**Driverless pallet truck**

**Who needs it and why**
- Integrators who build automated warehouses put it into their own transport systems. It drives its forks into a pallet, lifts it just off the floor and carries it, with nobody on board.
- Volume: 200 a year.

**Load and pallet**
- 1,500 kg, centred 600 mm from the pallet's near edge.
- EN 13698-1 pallets, 800 × 1,200 mm, entered from the short side: two openings 227.5 mm wide and 100 mm high, either side of a 145 mm block.
- Carried at least 90 mm clear of the floor, and raised in 5 s or less at full load.

**Size and driving**
- At most 1,850 mm long, 950 mm wide and 2,300 mm high; 450 kg with battery.
- At least 1.3 m/s empty; turning radius 1,600 mm or less.
- Indoors, on dry, level, even concrete.

**Energy**
- 48 V. 5.5 hours between charges at a mean draw of 370 W.
- Tops up by itself at a dock.

**People**
- Shares aisles with people. Safety to ISO 3691-4.
- A stop button within reach on both sides and at the front.
- No finger can reach the lifting parts from behind, above or the sides.
- Finds its way with nothing laid in the floor; its view passes over people's heads, at 1.8 m or higher.

**Service**
- Battery and electrics come within reach while the forks stay on.

**Cost and making**
- Build cost aim: €18,000, with at most €15,000 for dedicated tooling.
- We are a sheet-metal and welding shop. Our mill takes single plates, but no weldment as large as a truck's chassis. Our press brake can't fold a deep box.

---

**Where 1,500 kg comes down**

The payload weighs 14.7 kN. A counterbalanced layout, with every wheel under the cabinet, fails at once. The load sits about 730 mm behind the cabinet, a moment of 1,095 kg·m. A 450 kg truck with its own centre 0.4 m ahead offers 180.

So the forks get rollers near their tips. With the forks down, the rollers stand 1,255 mm behind one steered drive wheel and take 14.7 × 985 / 1,255 = 11.5 kN; the drive wheel takes 3.2 kN. Two driven wheels would also steer the truck, but need a second motor, gearbox and drive, which the cost aim doesn't favour.

**One cylinder, two ends to lift**

Heel and rollers must rise together. A cylinder in each fork would need 30 kN, a 49 mm bore at 160 bar. That nearly fills a fork, and the pair must be kept in step. I use one upright cylinder at the heel. A rocker and upper links guide the fork frame as a parallelogram, and the rocker's short levers push a rod down each fork to swing the roller arm.

Because the forks rise level, the cylinder lifts everything: about 16 kN with the fork frame. A 40 mm bore gives 20 kN at 160 bar. At 2.6 l/min it climbs 34 mm/s, so the 120 mm stroke takes 3.5 s.

The rod force peaks with the forks down: 5.8 kN × 150 mm / 30 mm = 29 kN from the payload, and about 30 with the rollers' share of the truck's own weight. The rod is 30 mm square bar, which as a plain strut 828 mm long buckles near 200 kN; the thinner adjuster lowers that to an estimated 150. Alloy steel pins of 20 mm run in pairs of lined bushes, each backed over 20 mm, at 30 kN / (2 × 20 × 20 mm²) = 38 MPa. An adjuster with M20 × 1.5 at one end and M20 × 2 at the other levels each fork: a turn moves the rod 0.5 mm and the fork, once lowered, about 2.5 at its rollers.

**Fitting it under 85 mm**

The pallet opening is 100 mm high. I set the fork top at 85 and fold the fork from 5 mm S355, 150 wide and 65 deep. With a closed top, the rollers can be only 74 mm across, which leaves 6 mm over them. There are four, in two tandem bogies. With the forks raised they stand only 1,206 mm from the drive wheel, and with part of the truck's own weight each carries about 3.2 kN, against 600 kg rated.

**Grip that grows with the load**

A sprung drive wheel beside fixed castors would keep the same grip while the castors took the payload. I do the reverse: the drive plate is screwed rigidly to the chassis, and two sprung castors only steady the truck. Each carries 2 springs × 33 N/mm × 11 mm = 726 N.

With the forks raised, the loaded drive wheel carries an estimated 4.6 kN. At a friction of 0.6 it passes 2.8 kN, more than the drive's peak of 240 N·m / 0.105 m = 2.3 kN. Rolling drag of 2% and 0.3 m/s² on 1,900 kg ask for about 99 N·m. The 1.5 kW motor and 21.8:1 gearbox give 95 continuously and 240 at peak; the gearbox is rated at 300.

With the load barely lifted, the drive wheel carries about 5.1 kN, and turning it on the spot takes about 0.6 × 5.1 kN × 70/4 mm = 54 N·m. The steering servo gives 0.64 × 30 × 5 = 96 N·m before losses, about 80 after. A crossed roller ring rated at 76.8 kN carries the drive unit.

**A chassis that never sees the mill**

The mill can't take the welded chassis, yet four pivots must line up. Each 20 mm cheek plate is milled and bored while loose, and holds spherical bearings that accept the lean left by welding. One pivot locates the forks with 0.5 mm a side; the other three float by 2.5. The cabinet frame stands on sills above the skirt, with 14 mm holes for M8 screws, so it moves 3 mm each way.

**Fingers and toes**

A sheet hood on the rear wall covers the linkage. If its sides ended with the wall, 84 mm above the floor, a hand could reach in beneath them even with the forks down. They therefore run on to 37 mm, 4 mm above the guards' floors, which takes a left-hand and a right-hand piece. The heel closes the hood with a 6 mm gap at the sides. A shield rolled to the links' radius keeps about the same gap at the roof throughout the lift. Beside the forks, 52 mm stays open under the heel plate for a toe.

**Seeing over heads**

The deck is at 1,432 mm, too low for the navigation lidar, so an arch lifts its window above 2,000. The shoulders, at a 60 mm radius on a 40 mm section, are too tight for clean tube bending. The arch is therefore a welded box of two flat faces and two rolled strips. The head is too deep a box for our brake, so its front and sides are separate pieces.

Two safety scanners hang in the front corners. None looks toward the forks; there the speed is held to 0.3 m/s. At that speed 1.9 tonnes can still crush someone, so a third safety scanner must watch that side; how it sees past a load has to be worked out.

**Tools for only three pieces**

At 200 a year, castings and pressed panels would spend the tooling money. Structure and panels are laser-cut, folded and welded steel, and the pins are turned. Only the vacuum-formed ABS cover and two small mouldings, its grip cups and pegs, need form tools. The cover has 3° of draft on its sides. Motors, gearbox, wheels, cylinder, power pack, battery and sensors are bought.

**Leads that twist and roll**

The drive unit's leads hang from a gland at least 530 mm above their plugs, so full lock twists them by 170° per metre at most. The tip sensors' leads run through tubes in the forks, then in a free loop to the rear wall. One hose with a single 80 mm bend feeds the cylinder.

**Building and opening it**

Castors, cylinder, drive unit and power pack go onto the chassis first, then the cabinet frame and rear wall. The complete fork frame is pinned on from behind. Battery, wired mounting plate, deck, arch, side panels and cover follow. Two screws release the cover, and the battery comes out forward. The rear wall comes off only with the forks unpinned.

**Check against the brief**

- Payload, 1,500 kg at 600 mm: to be tested. The adjuster's neck is the rod's weakest place, at an estimated 225 MPa. With the load 100 mm off centre that becomes about 400, and some pallets will be loaded like that. Untempered steel yields near 420, so the adjusters are of quenched and tempered 42CrMo4, which yields at 750 MPa in this size. The studs welded to the rod eyes carry the same force on a thread root only 0.6 mm thicker, and must be checked too; until they are, pallets must be loaded evenly. The pins in the rod eyes bend harder: 30 kN × (40 + 2 × 12 + 4 × 4) mm / 8 = 300 N·m, or 382 MPa, and about 570 with the load off centre. The pins in the rod heads, at the roller arms' pivots and between rocker and heel bend about as hard. All these pins need the adjusters' heat treatment, and their fatigue life has to be worked out.
- Pallet: met, with 15 mm above the fork, 25 outside and 52 inside.
- Ground clearance: met, 120 − 15 = 105 mm. Lift time: met, 3.5 s at rated flow.
- Size: met, 1,665 × 855 × 2,065 mm. Mass: about 400 kg, an estimate to be weighed.
- Speed: met, 1.5 m/s. Turning radius: met, about 1,445 mm at its widest.
- Floor: met on even concrete, with 29 − 18 = 11 mm under the roller arms when the forks are down. At a creep the truck won't climb a sill.
- Energy: not shown. 48 V × 50 Ah × 85% / 370 W = 5.5 h only just reaches the 5.5 h asked; the 85% is assumed, and ageing eats into it. A larger battery must be fitted. Side contacts serve the dock; charging there is to be tested.
- ISO 3691-4: missed toward the forks until the third scanner is fitted; the rest is to be tested. The bumper is only 20 mm deep and protects at creep speed. If power fails at speed, the brake drops and the empty truck may dip onto it. A buffer supply must hold the brake off until the motor has slowed the truck gently; its size and a braking resistor have to be worked out.
- Stop buttons: met, one on each side and one on the front panel.
- Finger guard: met from above, missed low down. With the forks up the heel plate's lower edge stands 160 mm above the floor, so a hand can reach in beneath it. Under the raised forks, the roller arms can be reached from the sides too; guards for them have to be worked out. A plate hung from the heel, with ends that close the gap to the hood, must stay down as the forks rise; how it clears the forks and push rods has to be worked out.
- View: met, above 2,000 mm. The lidar guard's two posts each hide about 6° to the rear. The lidar needs nothing laid in the floor; finding the way by it is to be tested.
- Service access: met with the forks on, since battery and electrics lie behind the cover.
- Build cost and tooling: not costed; both need quotes before release. The single drive, single cylinder, cut plate and three form tools serve them.

**Not yet ready for release**

The rear scanner, buffer supply, braking resistor, larger battery, roller arm guards, the plate hung from the heel and the pins' heat treatment aren't yet in the model that follows. All seven hold up its release.

design.py (build123d, millimetres) builds the pieces and their assembly, and ends with product, the parts list, where each made piece names the folder of its shop programs. Part 1 of 5:

FILE: design.py
"""Driverless pallet truck, 1,500 kg. x is forward (the orange cover leads, the forks trail), z is up, the origin lies under the cabinet's rear face."""

import math
from functools import cache

from build123d import *


SIDES = (-1, 1)
WELD_GAP, SOCKET_PLAY = 0.1, 0.3  # between welded edges, and round a tube in a plate
EDGE_BREAK = 0.3  # on the cut edges of the large sheets that a hand meets
HAND_HOLE = 100  # a round hole this wide lets a hand in, and is broken like a cut-out

# Base: the plan is two straight sides, two round corners and a bowed front
SKIRT_HALF, SKIRT_NOSE, SKIRT_T, SKIRT_TOP = 390, 408, 3, 220
BOW_R, BOW_ANGLE, CORNER_R = 1750, 11.5, 34
FLOOR_Z, FLOOR_T, LEDGE = 80, 10, 6
FLOOR_NOTCH, FLOOR_BAY = (58, 50), 44  # depth and half width of a crank pair's way in; between the pairs the floor stays 25 from the rocker tube
RIM_Z, RIM_T = 33, 6
BEAM_X, BEAM_SECTION = 75, (60, 40, 5)  # cross beam under the cylinder
WING_Z, WING_T, WING_REAR, WING_INNER, WING_NOTCH = 168, 8, 5, 180, 240
WING_TOP = WING_Z + WING_T
WING_CABLE_HOLE, EDGE_CABLE_HOLE, WIDE_HOLE, EDGE_HOLE = (35, 300), (355, 218), 30, 16
POCKET_X, POCKET_ANGLE = 250, 6.4  # where a scanner pocket ends on the side, and on the bow
POCKET_SLOT, POCKET_SLOT_U = (26, 12), 50  # for the scanner's lead; from the wall's middle toward the bow
SKIRT_NOTCH = 20
GUARD_X, GUARD_INNER, GUARD_LAP, GUARD_T, GUARD_WALL_T, GUARD_TOP = -124, 290, 40, 12, 15, 95
BUMPER_X, BUMPER_Z, BUMPER_H, BUMPER_DEPTH = 180, 28, 30, 20
BUMPER_SCREW_X, BUMPER_SCREW_ANGLES, BUMPER_SCREW_Z = 290, (-9, -3, 3, 9), 43
BUMPER_CARRIER, BUMPER_SKIN = 4, 3  # the chamber between them switches and gives
SCANNER_AT, SCANNER_SCREWS, SCANNER_PLUG_Z = (353, 365), [(-15, -17), (-15, 17)], 140
STRIP_Z, STRIP_H, STRIP_T, STRIP_END = 180, 12, 2, (295, 293)
STRIP_LENS, STRIP_LENS_END = (10, 2), (325, 315)
STRIP_HOLE_X = 326
CHARGE_AT, CHARGE_PITCH = (91, 131), 104  # charging contacts on the left skirt
CHARGE_HOLE, CHARGE_HOLE_AT = 28, (70, 112)  # for their leads

# Cabinet
SIDE_Y, SHEET_T, SEAM_X, PANEL_Z = 386, 2, 344, 222
DECK_Z, DECK_T, DECK_X = 1432, 8, 318
SLOPE, SLOPE_X = 18.5, 323  # the control panel's plane: its lean, and where it meets the deck
TUBE, TUBE_WALL, FRONT_POST_X = 40, 3, 297  # cabinet frame
REAR_POST_X, POST_Y, FOOT_T = SHEET_T + TUBE / 2, SIDE_Y - TUBE / 2, 8
SILL = (305, 20, 50)  # the frame stands on two of these, above the skirt's edge
FOOT_Z = WING_TOP + SILL[2]
FRAME_Z, FRAME_TOP = FOOT_Z + FOOT_T, DECK_Z - DECK_T
FLOAT = {5: 9, 6: 10, 8: 14}  # holes under large washers, where a weldment is met: 2 each way at a panel, 3 at the frame's feet
WALL_HALF, WALL_GAP, DECK_HALF, SIDE_FLANGE = 382, 4, 384, 36  # wall and deck stay clear of the frame's scatter
FRAME_MID, FRAME_X = (FRAME_Z + FRAME_TOP) / 2, (REAR_POST_X + FRONT_POST_X) / 2
MID_RAIL_Z, GLAND_RAIL_Z, TOP_RAIL_Z = 710, 1200, FRAME_TOP - TUBE / 2
FOOT_SCREWS, RAIL_SCREWS = (-100, 0, 100), (-70, 70)  # along x, from the frame's middle
STUD_ROWS, WALL_ROWS, PEG_ROWS = (-520, 0, 520), (-540, -180, 180, 540), (-400, 400)  # from the uprights' middle
KEYHOLE, KEYHOLE_X, STUD_X, STUD_SPACER = (16, 10), (-6, 7), 5, (6.2, 9, 4)  # mouth and slot of a side panel's keyholes, their places from a front upright's middle
WALL_SCREW_Y, DECK_SCREW_Y, PANEL_SCREW_X = (-130, 130), (-290, -95, 95, 290), 300
COVER_NOSE, COVER_HALF, COVER_T, COVER_DRAFT, COVER_EDGE_R = 410, 384, 3.5, 3, 8
GRIP_Y, GRIP_Z, GRIP_W, GRIP_H, GRIP_DEPTH = 271, 858, 22, 115, 30
GRIP_WELL, GRIP_FLANGE, PEG_D, PEG_L, PEG_CONE, PEG_BODY, PEG_FLANGE = 17, 12, 12, 20, (3, 7), 20, 44
PEG_HOLE, PEG_GRIP, GROMMET_LIP = 18, 0.5, 2  # a grommet squeezes each peg
MOULD_WALL, MOULD_DRAFT, GLUE_LINE = 2.5, 0.75, 0.1
MOULD_R = MOULD_WALL / 2  # inside a moulded corner; its outside is one wall rounder
PANEL_HALF, PANEL_H, PANEL_T, PANEL_ARC_R, PANEL_ARC_ANGLE, PANEL_CORNER_R, PANEL_FLANGE, PANEL_GAP = 330, 245, 3, 570, 27, 70, 40, 1
SCREEN_W, SCREEN_H, SCREEN_V, SCREEN_STUDS = 200, 130, -95, (236, 100)
BUTTON_Y, BUTTON_ROWS, STOP_Y, SWITCH_HOLE = 182, (-51, -107, -163), 220, 22.3
STATUS_V, STATUS_PITCH = -206, 56
FITTING_X, SIDE_LAMP_Z, SIDE_STOP_Z, SOCKET_Z = 165, 1249, 1159, 1063
SIDE_LAMP_PITCH, SOCKET_PITCH, SOCKET_HOLE = 80, 52, 30
PAD_AT, PAD_SIZE, PAD_THREAD, PAD_ROOM = (17, 342), (30, 60, 25), 12, 4
RADIO_AT, RADIO_PITCH, BEACON_X, BEACON_PITCH = (35, -166), 56, 262, 40
FAN_AT, FAN_PITCH, VENT_Z = (-280, 628), 105, 1330
WALL_CABLE_HOLE = (125, 330)
LOOP_FOOT, LOOP_WALL_X = (-46, 39, 286), -21  # the fork frame's leads rise beside a ram plate and roll over in a free loop, 200 long, down to that hole
LINK_WINDOW, RAM_WINDOW, ROCKER_WINDOW_Z = (46, 340, 560), (34, 275, 560), 255  # all lie inside the hood
GLAND_X, GLAND_D, GLAND_SEAT, GLAND_BRACKET = 240, 32, {12: [(-4, 0)], 5: [(6, -4), (6, 4)]}, (60, 4)  # grips the drive's leads 530 or more above their plugs, so that full lock twists them by 170 degrees a metre at most

# Arch and head
ARCH_X, ARCH_SECTION, ARCH_Y, ARCH_KNEE, ARCH_TOP, ARCH_LEAN = 145, (40, 70, 3), 195, 1665, 1856, 18
ARCH_KNEE_R, ARCH_SHOULDER_R = 120, 60
ARCH_BASE, ARCH_SCREWS = (166, 494, 8), [(x, y) for x in (-62, 62) for y in (-228, -150, 150, 228)]
ARCH_FOOT = DECK_Z + ARCH_BASE[2]
AERIAL_Z, ARCH_GROMMET_Y, ARCH_CABLE_HOLE = 1463, 38, 20
HEAD_L, HEAD_W, HEAD_H, HEAD_PLATE_T, HEAD_LIP, HEAD_RETURN = 170, 140, 150, 6, 3, 14
HEAD_Z = ARCH_TOP + HEAD_PLATE_T
HEAD_SLOT, HEAD_SLOT_Z, HEAD_SLOT_PITCH, HEAD_SLOT_LEAN = (48, 8), 84, 27, 20
LID_T, LID_BLOCK, LID_SCREWS = 3, (16, 8), [(x, y) for x in (-70, 75) for y in (-60, 60)]
LIDAR_X, LIDAR_D, LIDAR_PITCH = 19, 68, 80  # from the head's middle
GUARD_POSTS, GUARD_POST_D, GUARD_POST_H, LIDAR_GUARD, GUARD_FOOT = [(-73, -28), (-73, 28)], 10, 42, (146, 100, 3), (16, 84, 5)
LIDAR_GUARD_Z = HEAD_H + GUARD_FOOT[2] + GUARD_POST_H
BRACKET_W, BRACKET_T, BRACKET_R, BRACKET_Z, BRACKET_KNEE_X, BRACKET_TILT, BRACKET_END = 36, 5, 7.5, 1776, 312, 20, (48, 76)
BRACKET_SCREWS, SPOT_X, SPOT_TILT, CAMERA_V, CAMERA_PITCH = (-9, 9), 280, 25, 30, 45

# Forks and their frame
FORK_Y, FORK_W, FORK_H, FORK_T, FORK_R, FORK_TOP, FORK_L = 200, 150, 65, 5, 7.5, 85, 1150
NOSE_L, NOSE_W, NOSE_H, NOSE_ROOT_H, TAPER_L = 100, 84, 31, 44, 100
TIP_SENSOR_X, TIP_SENSOR_PITCH = 52, 28  # from the tip
HEEL_X, HEEL_T, HEEL_Z, HEEL_SHOULDER, HEEL_WAIST, HEEL_TOP, HEEL_CAP = -80, 8, 40, 260, 390, 430, (55, 10)
HEEL_FRONT = HEEL_X + HEEL_T
KNEE_T, KNEE_FRONT, KNEE_TOP, KNEE_HOLE, DRIFT_HOLE = 15, -16, 300, 27, 15
HEEL_HALF = FORK_Y + (FORK_W + KNEE_T) / 2
HEEL_BAR, HEEL_BAR_Z, HEEL_BAR_HOLE, HEEL_BAR_HOLE_AT = (50, 12), 130, 20, (-46, 64)
HEEL_SENSOR_AT = (0, FORK_TOP + 11)  # faces the middle block of an EN 13698 pallet on the floor, and its cross board, 22 thick, once it lies on the forks
HEEL_TOE_Y, PALLET_STOP, CONDUIT, CONDUIT_X = 285, (50, 4, 120), (8, 1), (-1100, -150)
HOOP_X, HOOP_HALF, HOOP_BAR, HOOP_Z, HOOP_TOP, HOOP_R = -82, 392, (15, 25), 110, 522, 55

# Lift linkage, as (x, z) with the forks lowered
LIFT = 120
ROCKER_PIN, CHEEK_PIN, LINK_RISE = (-38, 90), (112, 150), 300
REACH = (CHEEK_PIN[0] - ROCKER_PIN[0], CHEEK_PIN[1] - ROCKER_PIN[1])
CRANK_LEVER, CRANK_ANGLE, ARM_LEVER, ARM_ANGLE, ARM_L = 42, 46, 33, 25, 150  # these keep the forks level within 0.6
ARM_PIN, ROLLER_D, ROLLER_W, ROLLER_PITCH = (-850, 29), 74, 60, 96  # the rollers run 6 under the closed fork top
CRANK_END = (CRANK_LEVER * math.sin(math.radians(CRANK_ANGLE)), -CRANK_LEVER * math.cos(math.radians(CRANK_ANGLE)))
ARM_END = (ARM_LEVER * math.sin(math.radians(ARM_ANGLE)), ARM_LEVER * math.cos(math.radians(ARM_ANGLE)))
EYE_PIN = (ROCKER_PIN[0] + CRANK_END[0], ROCKER_PIN[1] + CRANK_END[1])
HEAD_PIN = (ARM_PIN[0] + ARM_END[0], ARM_PIN[1] + ARM_END[1])
BOGIE_PIN = (ARM_PIN[0] - ARM_L, ROLLER_D / 2)
ARM_SWING = (0, 11.3, 23.2, 36.1, 51)  # of a roller arm, at each quarter of the lift
ROD_SPAN = math.dist(EYE_PIN, HEAD_PIN)
ROD_TILT = math.degrees(math.atan2(EYE_PIN[1] - HEAD_PIN[1], EYE_PIN[0] - HEAD_PIN[0]))
ROD_BAR, PUSH_ROD_L, ROD_THREAD, ROD_TAP, EYE_R, EYE_NECK, STUD_L, ROD_HEAD = 30, 650, 20, 42, 18, 30, 60, (32, 82)
ADJUSTER, ADJUSTER_TAP, ADJUSTER_OUT, EYE_PITCH, ROD_PITCH = (30, 50, 50), 38, 22, 1.5, 2  # across flats, hexagon and threaded end; so much of that end stands out of the rod
YOKE_T, YOKE_W, YOKE_L, YOKE_WEB = 15, 76, 90, 30
ROD_END = ROD_SPAN - PUSH_ROD_L - YOKE_WEB - ROD_HEAD[0] / 2  # as the adjuster is set
ADJUSTER_AT = ROD_END - ADJUSTER_OUT - ADJUSTER[1]
LINK_T, CHEEK_T, CRANK_Y, RIB_Y, RAM_Y = 12, 20, 30, 46, 20  # cranks and ribs lie this far each side of a fork's middle
ROCKER_TUBE, ROCKER_TUBE_AT, HEEL_HUB_D = (40, 5), 0.3, 32
BALL, BALL_OUTER, BALL_SHOULDER = (25, 35.5, 20), (42, 16), 38  # ISO 12240-1 GE 25: the inner ring's bore, sphere and width; the outer ring; the bore behind its seat
CAP_D, CAP_T, CAP_PCD, SLEEVE_D = 74, 5, 56, 32
LOCATING_PLAY, FLOATING_PLAY = 0.5, 2.5  # a side: one pivot locates the forks, and the other three take up the weldments' scatter
CHEEK_CLAMPS = [(120, 250), (120, 380), (290, 130)]  # hold a cheek on the mill and in the welding jig
TOWER_X, TOWER_TOP, CHEEK_NOSE = (75, 165), 490, 340
RIB_FRONT, BOSS_R = -14, 22
ARM_Y, ARM_T, ARM_HUB_D, ARM_BOSS_R, BOGIE_Y, BOGIE_T = 50, 12, 30, 18, 37, 10
PIVOT_BLOCK, SPRING_PIN, SPRING_PIN_TILT = (110, 10, 32), (5, 40), 45
SPRING_PIN_WAY = Vector(0, 0, 1).rotate(Axis.Y, SPRING_PIN_TILT)  # it is driven in from below and behind
SPRING_PIN_AT = SPRING_PIN_WAY * -SPRING_PIN[1] / 2
PIVOT_Y = FORK_W / 2 - FORK_T - PIVOT_BLOCK[1] / 2
PIN_D, SMALL_PIN_D, PIN_PLAY, BUSH_D, SMALL_BUSH_D = 20, 16, 0.04, 23, 18
BUSH_L, BUSH_WALL = 21.5, 1.5  # two such bushes bear a rod's 30 kN at 38 MPa
SHIM_T = 2  # the weldments nest with 1.5 to 2.5 a side, and shims are picked to leave 0.5
RAM_GRIP, SHORT_GRIP, LONG_GRIP, ARM_GRIP = 2 * RAM_Y + LINK_T, 2 * CRANK_Y + LINK_T, 2 * RIB_Y + LINK_T, 2 * ARM_Y + ARM_T
CIRCLIPS = {20: (19, 1.2, 1.3, 4, 2.6), 16: (15.2, 1, 1.1, 3.7, 2.2)}  # DIN 471: groove, thickness, slot, lug, back
PIN_END_PLAY, PIN_LAND, AXLE_END_D, PRESS = 2.5, 11, 16, 0.04  # the end play is room for plate and weld tolerance
PIN_FLANGE, KEEPER_R, PULLER = (48, 5), 16.5, (8, 12)  # of the pins that are slid in by hand
RAM_FOOT, RAM_CLOSED, RAM_PORT, LUG_PLAY = (70, 112), 295, 46, 0.2  # a jig holds two welded lugs in line to that play
RAM_TOP = (RAM_FOOT[0], RAM_FOOT[1] + RAM_CLOSED)
PUMP_SCREWS, PUMP_Z, PUMP_AT = (105, 145), 315, (165, -288)
LIMIT_X, LIMIT_Y, LIMIT_ROWS, LIMIT_SCREW_Y = 26, -49, (358, 540), -67  # a sensor stands twice its range out of the bracket
SENSOR_GAP = 3.5  # the lift's sensors switch at 8, so the fork frame may shift and lean under a one-sided load

# Guard over the linkage: a hood on the rear wall, closed by the heel and its shield with a gap that no finger enters
GUARD_GAP, FINGER_ROOM, SLOT_TRAVEL = 6, 25, 6
HOOD_Y, HOOD_REAR, HOOD_Z, HOOD_FLANGE = HEEL_HALF + GUARD_GAP, HEEL_FRONT + FINGER_ROOM, (FLOOR_Z + WALL_GAP, 568), 36
HOOD_SCREW_Y, HOOD_ROWS = HOOD_Y + 22, (-126, 0, 126)  # from the middle of a side's flange
ROOF_REAR, ROOF_FLANGE, ROOF_SCREWS = -31, (410, 34), [(y, HOOD_Z[1] + 24) for y in (-170, 0, 170)]
SHIELD_LEAN, SHIELD_LAP, SHIELD_SCREWS = 20, 12, [(-58, y) for y in (-200, -70, 70, 200)]

# Drive, steering and castors
DRIVE_X, WHEEL_D, WHEEL_W, DRIVE_HOLE = 255, 210, 70, 274
GEAR_Z, GEAR_W, MODULE, GEAR_TEETH, PINION_TEETH, BACKLASH = 254, 22, 2.5, 95, 19, 0.12
PINION_ANGLE, PINION_R = 150, MODULE * (GEAR_TEETH + PINION_TEETH) / 2
PINION_AT = (PINION_R * math.cos(math.radians(PINION_ANGLE)), PINION_R * math.sin(math.radians(PINION_ANGLE)))
PINION_L, PINION_BORE, PINION_KEY, SERVO_PILOT, SERVO_PITCH, SERVO_RATIO = 38, 16, (5, 2.3), 50, 49.5, 30
RING_Z, RING_BORE, RING_D, RING_H, RING_INNER_PCD, RING_OUTER_PCD, RING_SEAT_D = 295, 90, 210, 25, 112, 187, 136
CARRIER_T, CARRIER_RECESS, CARRIER_HOLE, CARRIER_R = 20, 7, 160, 128
CARRIER_TOP = RING_Z + CARRIER_RECESS
CARRIER_Z, CARRIER_EAR, CARRIER_SCREW_X = CARRIER_TOP - CARRIER_T, 55, (-40, 0, 40)  # the plate is screwed down on both cheeks
SPIGOT_PLAY, NECK_D, RING_GRIP = 0.05, 60, 13
GEARBOX_PCD, GEARBOX_ANGLES, GEARBOX_RATIOS, LAYSHAFT_Y = 190, (15, 165, 205, 245, 295, 335), (3.3, 6.6), 66
SEAT_D, SEAT_H, MOTOR_PILOT, MOTOR_PCD, WHEEL_PCD = 170, 22, 80, 145, 70
SEAT_Z = RING_Z + RING_H
MOTOR_Z = SEAT_Z + SEAT_H
STEER, STOP_ANGLE, STOP_BLOCK, STOP_SENSOR_R = 90, 93, (24, 12, 50), 126
FINGER, FINGER_ROOT, FINGER_SCREW_R, FINGER_SLOT = (134, 16, 10), 60, 74, (16.4, 11)
FINGER_Z = MOTOR_Z - FINGER_SLOT[1] + FINGER[2] / 2
CASTOR_AT, CASTOR_HOLE, CASTOR_PAD, CASTOR_PITCH, CASTOR_D, CASTOR_TRAIL = (190, 305), 164, (116, 120, 10), (96, 100), 100, 25
CASTOR_SHIMS, CASTOR_SHIM_T = 5, 1  # they set the ride height: one changes a castor's load by 65 N, and one comes out for each millimetre that the drive tyre wears
CASTOR_H = WING_Z - CASTOR_PAD[2] - CASTOR_SHIMS * CASTOR_SHIM_T
# The drive wheel is rigid and takes the payload's front share; each castor only steadies the truck, with 720 N
CASTOR_PIVOT_X, DROOP, BUMP, SPRING_Y, STOP_BOLT = 42, 5, 9, 41, (12, 90, 18)  # its swing arm rides between its stops, and gives so many degrees: 6 down, still with 340 N, and 10 up
SPRING_D, SPRING_WIRE, SPRING_COILS, SPRING_FREE, SPRING_L, SPRING_Z = 24, 4, 10, 81, 70, 50

# Battery and electrics
BATTERY_AT, BATTERY, TRAY_H, CLAMP_T = (196, 292), (276, 96, 500), 25, 3
BATTERY_Z = WING_TOP + SHEET_T
MOUNT_X, MOUNT_T, MOUNT_HALF, MOUNT_Z = SHEET_T + TUBE, 8, 340, (695, 1420)
MOUNT_FACE = MOUNT_X + MOUNT_T
MODULES = {  # on the mounting plate: places (y, z), then width, height and depth of the case
    "Main fuse": ([(270, 800)], (36, 90, 36)),
    "Branch fuse": ([(306, 915), (306, 1030)], (36, 90, 36)),
    "Main contactor": ([(170, 800), (60, 800)], (50, 70, 70)),
    "Precharge resistor": ([(-20, 725)], (50, 16, 16)),
    "Charging fuse": ([(290, 1320)], (36, 90, 36)),
    "Charging contactor": ([(195, 1320), (-250, 1320)], (50, 70, 70)),
    "Minus bar": ([(-95, 800)], (180, 26, 30)),
    "Pump contactor": ([(-260, 800)], (50, 70, 70)),
    "Traction drive": ([(170, 990)], (170, 110, 55)),
    "Steering drive": ([(-30, 990)], (110, 90, 40)),
    "Converter": ([(-215, 990)], (150, 98, 38)),
    "Computer": ([(0, 1320)], (220, 110, 60)),
}
MODULE_EAR = 8  # screws stand this far outside a case
DIN_AT, DIN_L, DIN_SCREWS = (75, 1160), 400, (-190, 190)
TIE_HOLES = [(y, z) for y in range(-250, 251, 100) for z in (880, 1085, 1235)]  # take push-in cable ties
BOARD_AT, BOARD, BOARD_PITCH, STANDOFF_H = (-195, 1160), (120, 80, 1.6), (110, 70), 10


# Bought units, from their own origins
AXLE_Z, WHEEL_RIM, WHEEL_SEAT_Y, HUB_D, OUTPUT_D = WHEEL_D / 2, 170, 27, 92, 40
GEARBOX_FLANGE, DRUM, SPUR_Z, INPUT_D, LAYSHAFT_D = (214, 12), (160, 41, 92), 216, 25, 20
MOTOR_FLANGE, MOTOR_D, MOTOR_L, MOTOR_SHAFT, BRAKE, ENCODER = (165, 12), 125, 178, (19, 40), (110, 45), (58, 35)
SERVO_W, SERVO_FLANGE, REDUCER_L, SERVO_L = 60, 8, 75, 160
RUN, PORT_D = 0.06, 13.16  # a shaft's play in a bought unit; G1/4
RAM_TUBE, RAM_BORE, RAM_ROD, RAM_EYE, RAM_BASE, PISTON_L, RAM_BOSS_Y = (50, 24, 250), 40, 25, (40, 23), 56, 25, 37
MANIFOLD, PUMP_MOTOR, TANK, PUMP_PORT_X, FITTING_L = (45, 225, 136, 70), (114, 170), (116, 95), 58, 55
BANJO, HOSE_R = (22, 16, 50), 80
CASTOR_PLATE, CASTOR_W = (*CASTOR_PAD[:2], 6), 40
SENSOR_L, SWITCH_DEPTH, BEZEL = 45, 47, (29.5, 8)
SCANNER, SCANNER_OPTIC = (50, 38), (38, 30)
SIDE_LAMP, SOCKET, STATUS_LAMP, BEACON = (115, 110, 14), (68, 74, 18), (85, 30, 8), (62, 120)
RADIO, AERIAL_TIP_Y, PUCK = (42, 80, 50), 372, (72, 28, 32)
LIDAR_BODY, LIDAR_H, SPOT, SPOT_AT, CAMERA = (100, 60), 38, (54, 75), (55, 60), (32, 76, 22)
CHARGE_BLOCK, CHARGE_PAD, CHARGE_PILOT, CHARGE_PAD_V = (124, 76, 10), (76, 18, 3), (40, 8, 3), 25
FAN, TIP_SENSOR = (120, 25), (40, 42, 22)
DIN_UNITS = {  # along the rail
    "Safety relay": (-162, (24, 100, 100)), "Speed monitor": (-127.5, (45, 100, 100)), "Safety controller": (-60, (90, 100, 100)),
    "Network switch": (5, (30, 100, 80)), "Terminal row": (100, (140, 50, 45)),
}
BATTERY_PLUG, BATTERY_PLUG_AT, BATTERY_CAN = (56, 26, 50), (10, -28), (90, -30)
BOARD_ROW, BOARD_PLUG_H = 32, 7
BOARD_OUTPUTS = dict(zip(("pump", "valve", "right strip", "right lamp", "beacon", "status", "spot", "left lamp", "left strip"), range(-44, 45, 11)))
BOARD_INPUTS = dict(zip(("supply", "lift enable", "lowered", "raised", "heel", "CAN out", "CAN in"), range(-42, 43, 14)))

# ---------------------------------------------------------------- drawing aids

UP = (Align.CENTER, Align.CENTER, Align.MIN)
CUT = Mode.SUBTRACT
PITCHES = {3: 0.5, 4: 0.7, 5: 0.8, 6: 1, 8: 1.25, 10: 1.5, 12: 1.75, 16: 2, 20: 2.5}
CLEAR = {3: 3.4, 4: 4.5, 5: 5.5, 6: 6.6, 8: 9, 10: 11, 12: 13.5}
SINK = {4: 9, 5: 11.2}  # ISO 10642 heads
CLINCH_NUT = (6.4, 0.9, 8.7, 2)  # M5: hole, shank, body, height
RIVET_NUTS = {5: (7, 10, 5.5), 6: (9, 11.8, 6.5)}  # hole, length as set, thread


def polar(r, angle):
    return (r * math.cos(math.radians(angle)), r * math.sin(math.radians(angle)))


def circle_of(d, angles):
    return [polar(d / 2, a) for a in angles]


def grid(w, h, at=(0, 0)):
    return [(at[0] + i * w / 2, at[1] + j * h / 2) for i in SIDES for j in SIDES]


def pair(pitch, at=(0, 0)):
    return [(at[0] + s * pitch / 2, at[1]) for s in SIDES]


def on(origin, normal=(0, 0, 1), x=None):
    """The place whose z is the normal."""
    z = Vector(normal).normalized()
    level = (0, 1, 0) if abs(z.X) > 0.999 else Vector(1, 0, 0) - z * z.X
    return Plane(origin, x_dir=level if x is None else x, z_dir=z).location


def contour(corners, mode=Mode.ADD):
    """Adds a polygon to the open sketch; a third number rounds that corner."""
    area = sum(a[0] * b[1] - b[0] * a[1] for a, b in zip(corners, corners[1:] + corners[:1]))
    with BuildSketch(mode=Mode.PRIVATE) as flat:
        Polygon(*[c[:2] for c in corners[:: 1 if area > 0 else -1]], align=None)
        for c in corners:
            if len(c) > 2:
                fillet(flat.vertices().sort_by_distance((c[0], c[1], 0))[0], c[2])
    add(flat.sketch, mode=mode)


def belt(*circles):
    """Adds the outline that a belt takes round circles (x, y, r), given anticlockwise."""
    ring = list(zip(circles, circles[1:] + circles[:1]))
    normals = [math.degrees(math.atan2(b[1] - a[1], b[0] - a[0]) - math.acos((a[2] - b[2]) / math.dist(a[:2], b[:2]))) for a, b in ring]
    with BuildSketch(mode=Mode.PRIVATE) as flat:
        with BuildLine():
            for k, (a, b) in enumerate(ring):
                CenterArc(a[:2], a[2], normals[k - 1], (normals[k] - normals[k - 1]) % 360)
                Line(Vector(a[:2]) + polar(a[2], normals[k]), Vector(b[:2]) + polar(b[2], normals[k]))
        make_face()
    add(flat.sketch)


def folded(line, t, r):
    """The corners of a strip t thick along a middle line, bent at inner radius r (or at a point's own third number)."""
    points = [Vector(p[:2]) for p in line]
    ways = [(b - a).normalized() for a, b in zip(points, points[1:])]
    flanks = []
    for side in SIDES:
        flank = []
        for p, given, a, b in zip(points, line, ways[:1] + ways, ways + ways[-1:]):
            q = p + Vector(-(a + b).Y, (a + b).X) * (side * t / 2 / (1 + a.dot(b)))
            turn, inner = a.cross(b).Z * side, given[2] if len(given) > 2 else r
            flank.append((q.X, q.Y) if abs(turn) < 1e-9 else (q.X, q.Y, inner if turn > 0 else inner + t))
        flanks += flank[::side]
    return flanks


def holes(d, points):
    with Locations(*points):
        Circle(d / 2, mode=CUT)


def window(us, vs, r):
    with Locations((sum(us) / 2, sum(vs) / 2)):
        RectangleRounded(abs(us[1] - us[0]), abs(vs[1] - vs[0]), r, mode=CUT)


def block(xs, ys, zs, mode=Mode.ADD):
    with Locations((sum(xs) / 2, sum(ys) / 2, sum(zs) / 2)):
        Box(*(abs(b - a) for a, b in (xs, ys, zs)), mode=mode)


def barrel(d, z0, z1, points=((0, 0),), mode=Mode.ADD):
    with Locations(*[(x, y, (z0 + z1) / 2) for x, y in points]):
        Cylinder(d / 2, abs(z1 - z0), mode=mode)


def shaft(d, start, way, length, mode=Mode.ADD):
    with Locations(on(start, way)):
        Cylinder(d / 2, length, align=UP, mode=mode)


def spin(profile, mode=Mode.ADD):
    """Revolves (r, z) corners about z."""
    with BuildSketch(Plane.XZ, mode=Mode.PRIVATE) as section:
        contour(profile)
    revolve(section.sketch, Axis.Z, mode=mode)


def sunk(d, points, z):
    """Countersunk holes for ISO 10642 screws, from the face at z down."""
    with Locations(*[(x, y, z) for x, y in points]):
        CounterSinkHole(CLEAR[d] / 2, SINK[d] / 2, counter_sink_angle=90)


def blind_tap(d, depth, place, pitch=None):
    """A tapped hole down from place: the thread, three pitches of core hole, the drill's point."""
    p = pitch or PITCHES[d]
    core = round(d - p, 1) / 2
    with BuildPart(mode=Mode.PRIVATE) as hole:
        spin([(0, 0), (d / 2, 0), (d / 2, -depth), (core, -depth), (core, -depth - 3 * p), (0, -depth - 3 * p - 0.6 * core)])
    add(place * hole.part, mode=CUT)


def break_edges(sheet, t, size, welded=lambda e: False):
    """Chamfers outline and cut-outs on both sides of a sheet t thick, or with size 0 leaves it as cut; small round holes stay square for their fasteners."""
    sides = [face for face in sheet.faces() if 2 * face.area > t * sum(e.length for e in face.edges())]
    borders = [e for face in sides for e in face.edges()]
    if size:
        chamfer([e for e in borders if borders.count(e) == 1 and not (e.is_closed and e.length < math.pi * HAND_HOLE) and not welded(e)], size)


def square_tube(w, h, wall, length):
    """Cold-formed tube along z, about its middle."""
    with BuildSketch(mode=Mode.PRIVATE) as section:
        RectangleRounded(w, h, 2 * wall)
        RectangleRounded(w - 2 * wall, h - 2 * wall, wall, mode=CUT)
    extrude(section.sketch, length / 2, both=True)


def tube_holes(d, way, points):
    """Through the one wall of the frame tube that faces this way."""
    for p in points:
        shaft(d, p, way, TUBE, CUT)


def nut_seats(d, *places):
    """Holes for rivet nuts through a thin wall, down from each place; a countersink takes the head flush."""
    r = RIVET_NUTS[d][0] / 2
    with BuildPart(mode=Mode.PRIVATE) as seat:
        spin([(0, 0), (r + 0.5, 0), (r, -0.5), (r, -5), (0, -5)])
    for place in places:
        add(place * seat.part, mode=CUT)


def tube_nuts(d, way, heights):
    """Seats in the wall of the frame tube that faces this way."""
    nut_seats(d, *[on(Vector(way) * (TUBE / 2) + (0, 0, z), way) for z in heights])


def involute(teeth):
    """Adds a spur gear's outline to the open sketch, with a tooth on +x."""
    pitch = MODULE * teeth / 2
    base, root, tip = pitch * math.cos(math.radians(20)), pitch - 1.25 * MODULE, pitch + MODULE
    roll = lambda r: math.tan(math.acos(base / r)) - math.acos(base / r)
    half = lambda r: math.degrees((math.pi * MODULE / 2 - BACKLASH) / 2 / pitch + roll(pitch) - roll(max(r, base)))
    start = max(root, base)
    radii = (start, (start + tip) / 2, tip)
    with BuildSketch(mode=Mode.PRIVATE) as flat:
        with BuildLine():
            for k in range(teeth):
                a = 360 * k / teeth
                for s in SIDES:
                    ThreePointArc(*[polar(r, a + s * half(r)) for r in radii])
                    if start > root:
                        Line(polar(root, a + s * half(root)), polar(start, a + s * half(root)))
                CenterArc((0, 0), tip, a - half(tip), 2 * half(tip))
                CenterArc((0, 0), root, a + half(root), 360 / teeth - 2 * half(root))
        make_face()
    add(flat.sketch)


# ---------------------------------------------------------------- chassis, welded


def plan(grow, rear=0):
    """The base in plan, so far outside the skirt."""
    half, a = SKIRT_HALF + grow, math.radians(BOW_ANGLE)
    apex = SKIRT_NOSE - BOW_R + (BOW_R + grow) / math.cos(a)
    corner = apex - half * math.tan(a)
    return [(rear, -half), (corner, -half, CORNER_R + grow), (apex, 0, BOW_R + grow), (corner, half, CORNER_R + grow), (rear, half)]


def bow(grow, angle):
    x, y = polar(BOW_R + grow, angle)
    return (x + SKIRT_NOSE - BOW_R, y)


def band(outer, inner, rear=0):
    contour(plan(outer, rear))
    contour(plan(inner, rear - 1), CUT)


def bumper_screws(grow):
    """Point and outward way of each bumper screw, so far outside the skirt."""
    sides = [((BUMPER_SCREW_X, s * (SKIRT_HALF + grow), BUMPER_SCREW_Z), (0, s, 0)) for s in SIDES]
    return sides + [((*bow(grow, a), BUMPER_SCREW_Z), (*polar(1, a), 0)) for a in BUMPER_SCREW_ANGLES]


def scanner_point(p):
    """From a scanner's own frame, which looks along the corner's diagonal, to the left wing plate."""
    return tuple(Vector(SCANNER_AT) + Vector(p).rotate(Axis.Z, 45))[:2]


POCKET_ENDS = (Vector(POCKET_X, SKIRT_HALF - SKIRT_T - WELD_GAP), Vector(bow(-SKIRT_T - WELD_GAP, POCKET_ANGLE)))


def make_floor_plate(edge=EDGE_BREAK):
    with BuildPart() as plate:
        with BuildSketch():
            contour(plan(LEDGE))
            window((-20, FLOOR_BAY), (-FORK_Y, FORK_Y), 10)
            for s in SIDES:
                window((-20, FLOOR_NOTCH[0]), (s * FORK_Y - FLOOR_NOTCH[1], s * FORK_Y + FLOOR_NOTCH[1]), 10)
            holes(DRIVE_HOLE, [(DRIVE_X, 0)])
            holes(CASTOR_HOLE, [(CASTOR_AT[0], s * CASTOR_AT[1]) for s in SIDES])
            holes(EDGE_HOLE, [(EDGE_CABLE_HOLE[0], -EDGE_CABLE_HOLE[1])])
        extrude(amount=-FLOOR_T)
        break_edges(plate, FLOOR_T, edge)
    return plate.part


def make_base_rim():
    with BuildPart() as rim:
        with BuildSketch(Plane.XY.offset(RIM_Z)):
            band(LEDGE, LEDGE - RIM_T)
        extrude(amount=FLOOR_Z - FLOOR_T - RIM_Z)
        for point, way in bumper_screws(-2):
            shaft(CLEAR[5], point, way, 2 * RIM_T, CUT)
        shaft(10, (STRIP_HOLE_X, 2 - SKIRT_HALF, BUMPER_SCREW_Z), (0, -1, 0), 2 * RIM_T, CUT)
    return rim.part


def make_rear_rim():
    with BuildPart() as rim:
        with BuildSketch(Plane.YZ):
            Rectangle(SKIRT_HALF - WELD_GAP - GUARD_INNER, FLOOR_Z - FLOOR_T - RIM_Z)
        extrude(amount=RIM_T)
    return rim.part


def make_cross_beam():
    with BuildPart() as beam:
        square_tube(*BEAM_SECTION, 2 * (SKIRT_HALF - WELD_GAP))
        chamfer([e for end in beam.faces().filter_by(Axis.Z) for e in end.outer_wire().edges()], EDGE_BREAK)  # its ends reach below the rim
    return beam.part


def make_guard_floor():
    with BuildPart() as floor:
        with BuildSketch():
            RectangleRounded(GUARD_LAP - GUARD_X, SKIRT_HALF + LEDGE - GUARD_INNER, 2)
        extrude(amount=-GUARD_T)
    return floor.part


def make_guard_wall():
    with BuildPart() as wall:
        with BuildSketch(Plane.YZ):
            half, h = (SKIRT_HALF + LEDGE - GUARD_INNER) / 2, GUARD_TOP - RIM_Z
            contour([(-half, 0), (half, 0), (half, h, 3), (-half, h, 3)])
        extrude(amount=GUARD_WALL_T)
    return wall.part


CHEEK_PINS = [CHEEK_PIN, (CHEEK_PIN[0], CHEEK_PIN[1] + LINK_RISE)]
CAP_SCREWS = circle_of(CAP_PCD, (90, 210, 330))


def make_left_cheek(stock=0):  # carries the rocker, the upper link, the drive plate and, on the right cheek, the power pack; its bearing seats open inward
    (rear, front), seat, step = TOWER_X, (DRIVE_X - CARRIER_EAR, DRIVE_X + CARRIER_EAR), CARRIER_Z - 10
    with BuildPart() as cheek:
        with BuildSketch(Plane.XZ):
            nose = [(CHEEK_NOSE, FLOOR_Z), (CHEEK_NOSE, WING_TOP + 10), (seat[1], step), (seat[1], CARRIER_Z + stock), (seat[0], CARRIER_Z + stock), (seat[0], step, 5)]
            contour([(rear, FLOOR_Z), *nose, (front, step, 20), (front, TOWER_TOP, 30), (rear, TOWER_TOP, 30)])
            holes(BALL_SHOULDER - 2 * stock, CHEEK_PINS)
            holes(CLEAR[10], [(x, PUMP_Z) for x in PUMP_SCREWS])
            holes(CLEAR[6], CHEEK_CLAMPS)
        extrude(amount=CHEEK_T / 2, both=True)
        if not stock:
            for x in CARRIER_SCREW_X:
                blind_tap(10, 24, Pos(DRIVE_X + x, 0, CARRIER_Z))
            for x, z in CHEEK_PINS:
                face, r, deep = on((x, -CHEEK_T / 2, z), (0, -1, 0)), (BALL_OUTER[0] - BEARING_GRIP) / 2, (CHEEK_T + BALL_OUTER[1]) / 2
                with BuildPart(mode=Mode.PRIVATE) as bore:
                    spin([(0, 0), (r + 0.5, 0), (r, -0.5), (r, -deep), (0, -deep)])
                add(face * bore.part, mode=CUT)
                for point in CAP_SCREWS:
                    blind_tap(5, 13, face * Pos(*point))
    return cheek.part


def make_right_cheek(stock=0):
    return mirror(make_left_cheek(stock), Plane.XZ)


def make_ram_lug():
    with BuildPart() as lug:
        with BuildSketch(Plane.XZ):
            foot = FLOOR_Z - RAM_FOOT[1]
            contour([(-BOSS_R, foot), (BOSS_R, foot), (BOSS_R, BOSS_R, 20), (-BOSS_R, BOSS_R, 20)])
            holes(PIN_D + LUG_PLAY, [(0, 0)])
            holes(5, [(-KEEPER_R, 0)])
        extrude(amount=LINK_T / 2, both=True)
    return lug.part


def make_pocket_wall():
    with BuildPart() as wall:
        with BuildSketch():
            Rectangle((POCKET_ENDS[1] - POCKET_ENDS[0]).length, WING_Z - FLOOR_Z)
            with Locations((POCKET_SLOT_U, 0)):
                SlotOverall(*POCKET_SLOT, mode=CUT)
        extrude(amount=-SKIRT_T)
    return wall.part


def make_wing_plate():  # roof of a scanner pocket and floor of a side bay
    with BuildPart() as wing:
        with BuildSketch():
            contour(plan(-SKIRT_T - WELD_GAP, WING_REAR))
            nose, cheek = CHEEK_NOSE + WELD_GAP, FORK_Y + CHEEK_T / 2 + WELD_GAP
            contour([(-10, -500), (500, -500), (500, WING_INNER), (nose, WING_INNER), (nose, cheek), (TOWER_X[1], cheek), (TOWER_X[1], WING_NOTCH, 6), (-10, WING_NOTCH)], CUT)
            holes(CLEAR[8], grid(*CASTOR_PITCH, CASTOR_AT))  # take the castor's screws as its shims come out
            holes(CLEAR[4], [scanner_point(p) for p in SCANNER_SCREWS])
            holes(WIDE_HOLE, [WING_CABLE_HOLE])
            holes(EDGE_HOLE, [EDGE_CABLE_HOLE])
        extrude(amount=WING_T / 2, both=True)
    return wing.part


def make_sill():
    length, wide, high = SILL
    with BuildPart() as sill:
        with BuildSketch():
            Rectangle(high, wide)
        extrude(amount=length / 2, both=True)
        for z in FOOT_SCREWS:
            blind_tap(8, 18, on((high / 2, 0, z), (1, 0, 0)))
    return sill.part


def castor_flange(hole, t):
    with BuildPart() as flange:
        with BuildSketch():
            RectangleRounded(*CASTOR_PAD[:2], 10)
            holes(hole, grid(*CASTOR_PITCH))
        extrude(amount=t)
    return flange.part


def make_castor_pad():
    return castor_flange(8, CASTOR_PAD[2])


def make_castor_shim():
    return castor_flange(CLEAR[8], CASTOR_SHIM_T)


SKIRT_NUTS = [on((x, SKIRT_HALF, z), (0, 1, 0)) for x, z in pair(CHARGE_PITCH, CHARGE_AT)]


def make_skirt(edge=EDGE_BREAK):
    with BuildPart() as skirt:
        with BuildSketch(Plane.XY.offset(FLOOR_Z)):
            band(0, -SKIRT_T)
        extrude(amount=SKIRT_TOP - FLOOR_Z)
        with BuildSketch(Plane.XY.offset(FLOOR_Z)):
            for s in SIDES:
                contour([(POCKET_X, s * 450), (POCKET_X, s * 350), bow(-30, s * POCKET_ANGLE), bow(60, s * POCKET_ANGLE), (450, s * 450)])
            Rectangle(2 * SKIRT_NOTCH, 900)
        extrude(amount=WING_Z - FLOOR_Z, mode=CUT)
        for s in SIDES:
            shaft(6, (STRIP_HOLE_X, s * (SKIRT_HALF - 5), STRIP_Z + STRIP_H / 2), (0, s, 0), 10, CUT)
        nut_seats(5, *SKIRT_NUTS)
        shaft(CHARGE_HOLE, (CHARGE_HOLE_AT[0], SKIRT_HALF - 5, CHARGE_HOLE_AT[1]), (0, 1, 0), 10, CUT)
        break_edges(skirt, SKIRT_T, edge)
    return skirt.part


def make_battery_tray():
    half_l, half_w = BATTERY[0] / 2 + 2 + SHEET_T / 2, BATTERY[1] / 2 + 2 + SHEET_T / 2
    with BuildPart() as tray:
        for plane, half, reach in ((Plane.XZ, half_l, half_w - 8), (Plane.YZ, half_w, half_l - 8)):
            with BuildSketch(plane):
                contour(folded([(-half, TRAY_H), (-half, SHEET_T / 2), (half, SHEET_T / 2), (half, TRAY_H)], SHEET_T, SHEET_T))
            extrude(amount=reach, both=True)
    return tray.part


# ---------------------------------------------------------------- cabinet frame and panels


def make_foot_bar():
    with BuildPart() as bar:
        with BuildSketch():
            RectangleRounded(FRONT_POST_X - REAR_POST_X + TUBE, TUBE, 4)
            holes(FLOAT[8], [(x, 0) for x in FOOT_SCREWS])
        extrude(amount=FOOT_T)
    return bar.part


def make_rear_upright():
    with BuildPart() as post:
        square_tube(TUBE, TUBE, TUBE_WALL, FRAME_TOP - FRAME_Z)
        tube_nuts(6, (-1, 0, 0), WALL_ROWS)
    return post.part


def make_front_upright():  # its outer side is +y: the side panel's studs slide forward into keyholes there
    (mouth, slot), (rear, front) = KEYHOLE, KEYHOLE_X
    with BuildPart() as post:
        square_tube(TUBE, TUBE, TUBE_WALL, FRAME_TOP - FRAME_Z)
        tube_holes(PEG_HOLE, (1, 0, 0), [(0, 0, z) for z in PEG_ROWS])
        with BuildSketch(Plane.XZ):
            with Locations(*[(rear, z) for z in STUD_ROWS]):
                Circle(mouth / 2)
            with Locations(*[((rear + front) / 2, z) for z in STUD_ROWS]):
                SlotCenterToCenter(front - rear, slot)
        extrude(amount=-TUBE, mode=CUT)
    return post.part


def make_side_rail():
    with BuildPart() as rail:
        square_tube(TUBE, TUBE, TUBE_WALL, FRONT_POST_X - REAR_POST_X - TUBE)
        tube_nuts(5, (1, 0, 0), RAIL_SCREWS)
    return rail.part


def make_cross_rail():
    with BuildPart() as rail:
        square_tube(TUBE, TUBE, TUBE_WALL, 2 * POST_Y - TUBE)
        tube_nuts(5, (0, 1, 0), DECK_SCREW_Y)
        tube_nuts(6, (-1, 0, 0), WALL_SCREW_Y)
        tube_nuts(6, (1, 0, 0), (-GRIP_Y, GRIP_Y))
    return rail.part


SIDE_SCREWS = [(s * POST_Y, FRAME_MID + z) for s in SIDES for z in WALL_ROWS]
WALL_SCREWS = [(y, z) for y in WALL_SCREW_Y for z in (MID_RAIL_Z, TOP_RAIL_Z)]
HOOD_SCREWS = [(s * HOOD_SCREW_Y, sum(HOOD_Z) / 2 + z) for s in SIDES for z in HOOD_ROWS]
LIMIT_SCREWS = [(LIMIT_SCREW_Y, z) for z in LIMIT_ROWS]
LIMIT_NUTS = [on((SHEET_T, *p), (-1, 0, 0)) for p in LIMIT_SCREWS]


def make_rear_wall(edge=EDGE_BREAK):
    with BuildPart() as wall:
        with BuildSketch(Plane.YZ):
            low, high = FLOOR_Z + WALL_GAP, FRAME_TOP - WALL_GAP
            contour([(-WALL_HALF, low), (WALL_HALF, low), (WALL_HALF, high), (-WALL_HALF, high)])
            window((-FORK_Y - FLOOR_NOTCH[1], FORK_Y + FLOOR_NOTCH[1]), (0, ROCKER_WINDOW_Z), 10)  # rocker
            window((-RAM_WINDOW[0], RAM_WINDOW[0]), RAM_WINDOW[1:], 8)  # ram plates
            for s in SIDES:
                window((s * FORK_Y - LINK_WINDOW[0], s * FORK_Y + LINK_WINDOW[0]), LINK_WINDOW[1:], 8)  # upper links
            holes(FLOAT[6], WALL_SCREWS + SIDE_SCREWS)
            holes(CLINCH_NUT[0], HOOD_SCREWS + ROOF_SCREWS)
            holes(CLEAR[5], LIMIT_SCREWS)
            holes(25, [WALL_CABLE_HOLE])
            holes(CLEAR[4], grid(FAN_PITCH, FAN_PITCH, FAN_AT))
            for k in range(-4, 5):  # fan grille
                with Locations((FAN_AT[0], FAN_AT[1] + 11 * k)):
                    SlotOverall(2 * round(math.sqrt(54**2 - (11 * k) ** 2)), 7, mode=CUT)
            with Locations((0, VENT_Z)):
                with GridLocations(130, 14, 4, 4):
                    SlotOverall(100, 7, mode=CUT)
        extrude(amount=SHEET_T)
        break_edges(wall, SHEET_T, edge)
    return wall.part


def make_left_hood_side(edge=EDGE_BREAK):  # about its flange's middle height; slots set its gap to the heel, and its foot reaches down to the guard's floor
    t, half = SHEET_T, (HOOD_Z[1] - HOOD_Z[0]) / 2
    with BuildPart() as side:
        with BuildSketch():
            contour(folded([(HOOD_REAR, HOOD_Y + t / 2), (-t / 2, HOOD_Y + t / 2), (-t / 2, HOOD_Y + HOOD_FLANGE)], t, t))
        extrude(amount=half, both=True)
        block((HOOD_REAR, -2.5 * t), (HOOD_Y, HOOD_Y + t), (RIM_Z + WALL_GAP - sum(HOOD_Z) / 2, -half))  # the foot ends clear of the bend
        with BuildSketch(Plane.YZ):
            with Locations(*[(HOOD_SCREW_Y, z) for z in HOOD_ROWS]):
                SlotCenterToCenter(SLOT_TRAVEL, CLEAR[5])
        extrude(amount=-t, mode=CUT)
        break_edges(side, t, edge)
    return side.part


def make_right_hood_side(edge=EDGE_BREAK):
    return mirror(make_left_hood_side(edge), Plane.XZ)


def make_hood_roof(edge=EDGE_BREAK):  # lies on the hood's sides; its flange stops short of the fan
    t, z, (wide, high) = SHEET_T, HOOD_Z[1], ROOF_FLANGE
    with BuildPart() as roof:
        with BuildSketch(Plane.XZ):
            contour(folded([(ROOF_REAR, z + t / 2), (-t / 2, z + t / 2), (-t / 2, z + high)], t, t))
        extrude(amount=wide / 2, both=True)
        block((ROOF_REAR, -2.5 * t), (-HOOD_Y - t, HOOD_Y + t), (z, z + t))  # the ears end clear of the bend
        with BuildSketch(Plane.YZ):
            with Locations(*ROOF_SCREWS):
                SlotCenterToCenter(2, CLEAR[5], rotation=90)
        extrude(amount=-t, mode=CUT)
        break_edges(roof, t, edge)
    return roof.part

def make_limit_bracket():  # holds the lift's two end sensors
    t, low, high = 3, LIMIT_ROWS[0] - 20, LIMIT_ROWS[1] + 20
    with BuildPart() as bracket:
        with BuildSketch(Plane.XY.offset(low)):
            contour(folded([(SHEET_T + t / 2, LIMIT_SCREW_Y - 14), (SHEET_T + t / 2, LIMIT_Y + t / 2), (LIMIT_X + 16, LIMIT_Y + t / 2)], t, t))
        extrude(amount=high - low)
        nut_seats(5, *LIMIT_NUTS)
        for z in LIMIT_ROWS:
            shaft(12, (LIMIT_X, LIMIT_Y - 2, z), (0, 1, 0), 10, CUT)
    return bracket.part


def make_left_side_panel(edge=EDGE_BREAK):  # screws from behind hold its folded rear edge; the fold springs its front against the upright, where its studs hang in keyholes
    t, top = SHEET_T, SLOPE_X + 3
    with BuildPart() as panel:
        with BuildSketch(Plane.XY.offset(PANEL_Z)):
            contour(folded([(SEAM_X, SIDE_Y + t / 2), (-t / 2, SIDE_Y + t / 2), (-t / 2, SIDE_Y - SIDE_FLANGE)], t, t))
        extrude(amount=DECK_Z - PANEL_Z)
        with BuildSketch(Plane.XZ):
            contour([(-10, PANEL_Z), (SEAM_X, PANEL_Z, 1), (SEAM_X, DECK_Z - (SEAM_X - top) / math.tan(math.radians(SLOPE)), 20), (top, DECK_Z, 2), (-10, DECK_Z)])
            holes(6, [(FRONT_POST_X + STUD_X, FRAME_MID + z) for z in STUD_ROWS])
            holes(12, [(FITTING_X, SIDE_LAMP_Z)])
            holes(SWITCH_HOLE, [(FITTING_X, SIDE_STOP_Z)])
            holes(SOCKET_HOLE, [(FITTING_X, SOCKET_Z)])
            holes(CLEAR[4], pair(SIDE_LAMP_PITCH, (FITTING_X, SIDE_LAMP_Z)) + pair(SOCKET_PITCH, (FITTING_X, SOCKET_Z)))
        extrude(amount=-SKIRT_HALF, mode=Mode.INTERSECT)
        for z in WALL_ROWS:
            shaft(FLOAT[6], (0, POST_Y, FRAME_MID + z), (-1, 0, 0), t, CUT)
        break_edges(panel, t, edge)
    return panel.part


def make_right_side_panel(edge=EDGE_BREAK):
    return mirror(make_left_side_panel(edge), Plane.XZ)


DECK_SCREWS = [(FRAME_X + x, s * POST_Y) for x in RAIL_SCREWS for s in SIDES] + [(REAR_POST_X, y) for y in DECK_SCREW_Y]
PANEL_SCREWS = [(PANEL_SCREW_X, y) for y in DECK_SCREW_Y]
RADIO_SCREWS = [(RADIO_AT[0] + 17, RADIO_AT[1] + s * RADIO_PITCH / 2) for s in SIDES]
BEACON_SCREWS = [(BEACON_X, s * BEACON_PITCH / 2) for s in SIDES]


def make_deck(edge=EDGE_BREAK):
    with BuildPart() as deck:
        with BuildSketch():
            with Locations((DECK_X / 2, 0)):
                RectangleRounded(DECK_X, 2 * DECK_HALF, 2)
            holes(FLOAT[5], DECK_SCREWS)
            holes(8, [(ARCH_X + x, y) for x, y in ARCH_SCREWS])
            holes(WIDE_HOLE, [(ARCH_X, y) for y in (-ARCH_Y, 0, ARCH_Y)])
            holes(12, [(BEACON_X, 0), (RADIO_SCREWS[0][0], RADIO_AT[1])])
            holes(CLEAR[4], RADIO_SCREWS + BEACON_SCREWS)
            for s in SIDES:
                window((-20, PAD_AT[0] + PAD_SIZE[0] / 2 + PAD_ROOM), [s * PAD_AT[1] + k * (PAD_SIZE[1] / 2 + PAD_ROOM) for k in SIDES], 3)
        extrude(amount=-DECK_T)
        sunk(5, PANEL_SCREWS, 0)
        break_edges(deck, DECK_T, edge)
    return deck.part


def make_lifting_pad():  # welded on the frame's corner, and stands through the deck
    with BuildPart() as pad:
        with BuildSketch():
            Rectangle(*PAD_SIZE[:2])
            holes(PAD_THREAD, [(0, 0)])  # for a DIN 580 M12 eye bolt: shank 20.5, collar 30
        extrude(amount=PAD_SIZE[2])
    return pad.part


def make_gland_bracket():  # welded under the upper front rail
    wide, t = GLAND_BRACKET
    with BuildPart() as bracket:
        with BuildSketch():
            front = FRONT_POST_X - GLAND_X
            contour([(-wide / 2, -wide / 2, 25), (front, -wide / 2, 3), (front, wide / 2, 3), (-wide / 2, wide / 2, 25)])
            holes(GLAND_D + 0.5, [(0, 0)])
        extrude(amount=-t)
    return bracket.part


SLOPE_PLANE = Plane((SLOPE_X, 0, DECK_Z), x_dir=(0, 1, 0), z_dir=(polar(1, SLOPE)[0], 0, polar(1, SLOPE)[1]))
SWITCHES = [(s * BUTTON_Y, v) for s in SIDES for v in BUTTON_ROWS] + [(STOP_Y, BUTTON_ROWS[1])]


def slope_x(z, inset=0):
    return SLOPE_X + (DECK_Z - z) * math.tan(math.radians(SLOPE)) - inset / math.cos(math.radians(SLOPE))


def shield(grow):
    """The control panel's outline on the slope."""
    half, a = PANEL_HALF + grow, math.radians(PANEL_ARC_ANGLE)
    apex = PANEL_ARC_R - PANEL_H - (PANEL_ARC_R + grow) / math.cos(a)
    corner = apex + half * math.tan(a)
    return [(-half, 30), (-half, corner, PANEL_CORNER_R + grow), (0, apex, PANEL_ARC_R + grow), (half, corner, PANEL_CORNER_R + grow), (half, 30)]


def make_control_panel(edge=EDGE_BREAK):
    top, low = FRAME_TOP - PANEL_T / 2, DECK_Z - PANEL_H
    knee = slope_x(top, PANEL_T / 2)
    with BuildPart() as panel:
        with BuildSketch(Plane.XZ):
            contour(folded([(knee - PANEL_FLANGE, top), (knee, top), (slope_x(low, PANEL_T / 2), low)], PANEL_T, PANEL_T))
        extrude(amount=PANEL_HALF + 5, both=True)
        with BuildSketch(SLOPE_PLANE):
            contour(shield(0))
        extrude(amount=60, both=True, mode=Mode.INTERSECT)
        with BuildSketch(SLOPE_PLANE):
            with Locations((0, SCREEN_V)):
                RectangleRounded(SCREEN_W + 1, SCREEN_H + 1, 2)
            for d, points in ((SWITCH_HOLE, SWITCHES), (6, grid(*SCREEN_STUDS, (0, SCREEN_V))), (10, [(0, STATUS_V)]), (CLEAR[4], pair(STATUS_PITCH, (0, STATUS_V)))):
                with Locations(*points):
                    Circle(d / 2)
        extrude(amount=PANEL_T + 1, both=True, mode=CUT)
        nut_seats(5, *[Pos(*p, FRAME_TOP) for p in PANEL_SCREWS])
        break_edges(panel, PANEL_T, edge)
    return panel.part


COVER_REAR = slope_x(DECK_Z, COVER_T)


def cover_plan(inset, rear):
    """The cover in plan. Its side returns have draft and tuck in behind the side panels."""
    a, draft = math.radians(BOW_ANGLE), math.radians(COVER_DRAFT)
    apex = COVER_NOSE - BOW_R + (BOW_R - inset) / math.cos(a)
    side = lambda x: COVER_HALF - inset / math.cos(draft) + (SEAM_X - x) * math.tan(draft)
    corner = (apex - side(0) * math.tan(a)) / (1 - math.tan(a) * math.tan(draft))
    return [(rear, -side(rear)), (corner, -side(corner), CORNER_R - inset), (apex, 0, BOW_R - inset), (corner, side(corner), CORNER_R - inset), (rear, side(rear))]


@cache
def cover_form(inset):
    """The solid under the cover's surface, run out past all its edges; at the wall's inset it is the forming tool."""
    rear, low, high = COVER_REAR - 20, PANEL_Z - 30, DECK_Z + 150
    with BuildPart() as form:
        with BuildSketch(Plane.XY.offset(low)):
            contour(cover_plan(inset, rear))
        extrude(amount=high - low)
        split(bisect_by=SLOPE_PLANE.offset(-inset), keep=Keep.BOTTOM)
        slope = form.faces().filter_by(SLOPE_PLANE)
        fillet([e for e in slope[0].edges() if e.center().X > rear + 1], COVER_EDGE_R - inset)
    return form.part


def make_cover():
    with BuildPart() as cover:
        add(cover_form(0))
        add(cover_form(COVER_T), mode=CUT)
        block((COVER_REAR, 500), (-500, 500), (PANEL_Z, DECK_Z), Mode.INTERSECT)
        with BuildSketch(SLOPE_PLANE):
            contour(shield(PANEL_GAP))
        extrude(amount=2 * COVER_T, both=True, mode=CUT)
        with BuildSketch(Plane.YZ.offset(COVER_NOSE)):
            with Locations(*pair(2 * GRIP_Y, (0, GRIP_Z))):
                SlotOverall(GRIP_H, GRIP_W, rotation=90)
        extrude(amount=-50, mode=CUT)
    return cover.part


FRAME_FRONT = FRONT_POST_X + TUBE / 2


def cover_room(y, inset=0):
    """What lies so far within the cover's glue line, seen from the frame's front at y."""
    with BuildPart() as room:
        with BuildSketch():
            contour([(c[0] - FRAME_FRONT, c[1] - y, *c[2:]) for c in cover_plan(COVER_T + GLUE_LINE + inset, FRAME_FRONT - 40)])
        extrude(amount=GRIP_H, both=True)
    return room.part


def drafted(high, wide, front, rear, mode=Mode.ADD):
    """An upright oblong, or a round, that narrows from x = front toward the rear."""
    with BuildSketch(Plane.YZ.offset(front), mode=Mode.PRIVATE) as mouth:
        SlotOverall(high, wide, rotation=90) if high > wide else Circle(wide / 2)
    extrude(mouth.sketch, rear - front, taper=MOULD_DRAFT, mode=mode)


CUP_MOUTH = round(bow(0, math.degrees(GRIP_Y / BOW_R))[0] - FRAME_FRONT) + 3
CUP_FLANGE = (GRIP_H + 2 * GRIP_FLANGE, GRIP_W + 2 * GRIP_FLANGE)


def grip_hollow(grow=0):
    """The fingers' pocket and the screw's well; grown by the wall, it is the cup's outside. The wall runs evenly round every corner."""
    floor, flare = MOULD_R + grow, MOULD_R + MOULD_WALL - grow
    with BuildPart() as hollow:
        drafted(*CUP_FLANGE, CUP_MOUTH, 0)
        add(cover_room(GRIP_Y, grow), mode=CUT)
        for high, wide, rear in ((GRIP_H, GRIP_W, CUP_MOUTH - GRIP_DEPTH), (GRIP_WELL, GRIP_WELL, MOULD_WALL)):
            drafted(high + 2 * grow, wide + 2 * grow, CUP_MOUTH, rear - grow)
            fillet(hollow.edges(Select.NEW), flare)
            fillet(hollow.faces().sort_by(Axis.X)[0].edges(), floor)
        shaft(CLEAR[6], (0, 0, 0), (1, 0, 0), GRIP_DEPTH)
    return hollow.part


def peg_hollow(grow=0):
    """Grown by the wall, it is the peg's outside: a body, a shoulder on the grommet, and a shank that ends in a cone."""
    (lead, cone), r, shoulder = PEG_CONE, PEG_D / 2 + grow - MOULD_WALL, GROMMET_LIP + MOULD_WALL - grow
    neck = GROMMET_LIP - PEG_L + cone
    with BuildPart(mode=Mode.PRIVATE) as shank:
        waist = r - (shoulder - neck) * math.tan(math.radians(MOULD_DRAFT))
        tip = neck - cone + MOULD_WALL - grow
        spin([(0, shoulder), (r, shoulder), (waist, neck), (waist - lead * (neck - tip) / cone, tip), (0, tip)])
    with BuildPart() as hollow:
        drafted(0, PEG_BODY + 2 * (grow - MOULD_WALL), CUP_MOUTH, shoulder)
        add(Rot(0, 90, 0) * shank.part)
    return hollow.part


def bonded_cup(y, hollow, flange):
    """An even wall round a hollow, with a flange that lies against the cover."""
    with BuildPart() as cup:
        drafted(*flange, CUP_MOUTH, 0)
        add(cover_room(y, MOULD_WALL), mode=CUT)
        add(hollow(MOULD_WALL))
        add(cover_room(y), mode=Mode.INTERSECT)
        add(hollow(), mode=CUT)
    return cup.part


def make_grip_cup():  # bonded behind a grip slot; the cover's screw lies at the foot of its well
    return bonded_cup(GRIP_Y, grip_hollow, CUP_FLANGE)


def make_cover_peg():  # bonded in a corner of the cover
    return bonded_cup(POST_Y, peg_hollow, (PEG_FLANGE, PEG_D))
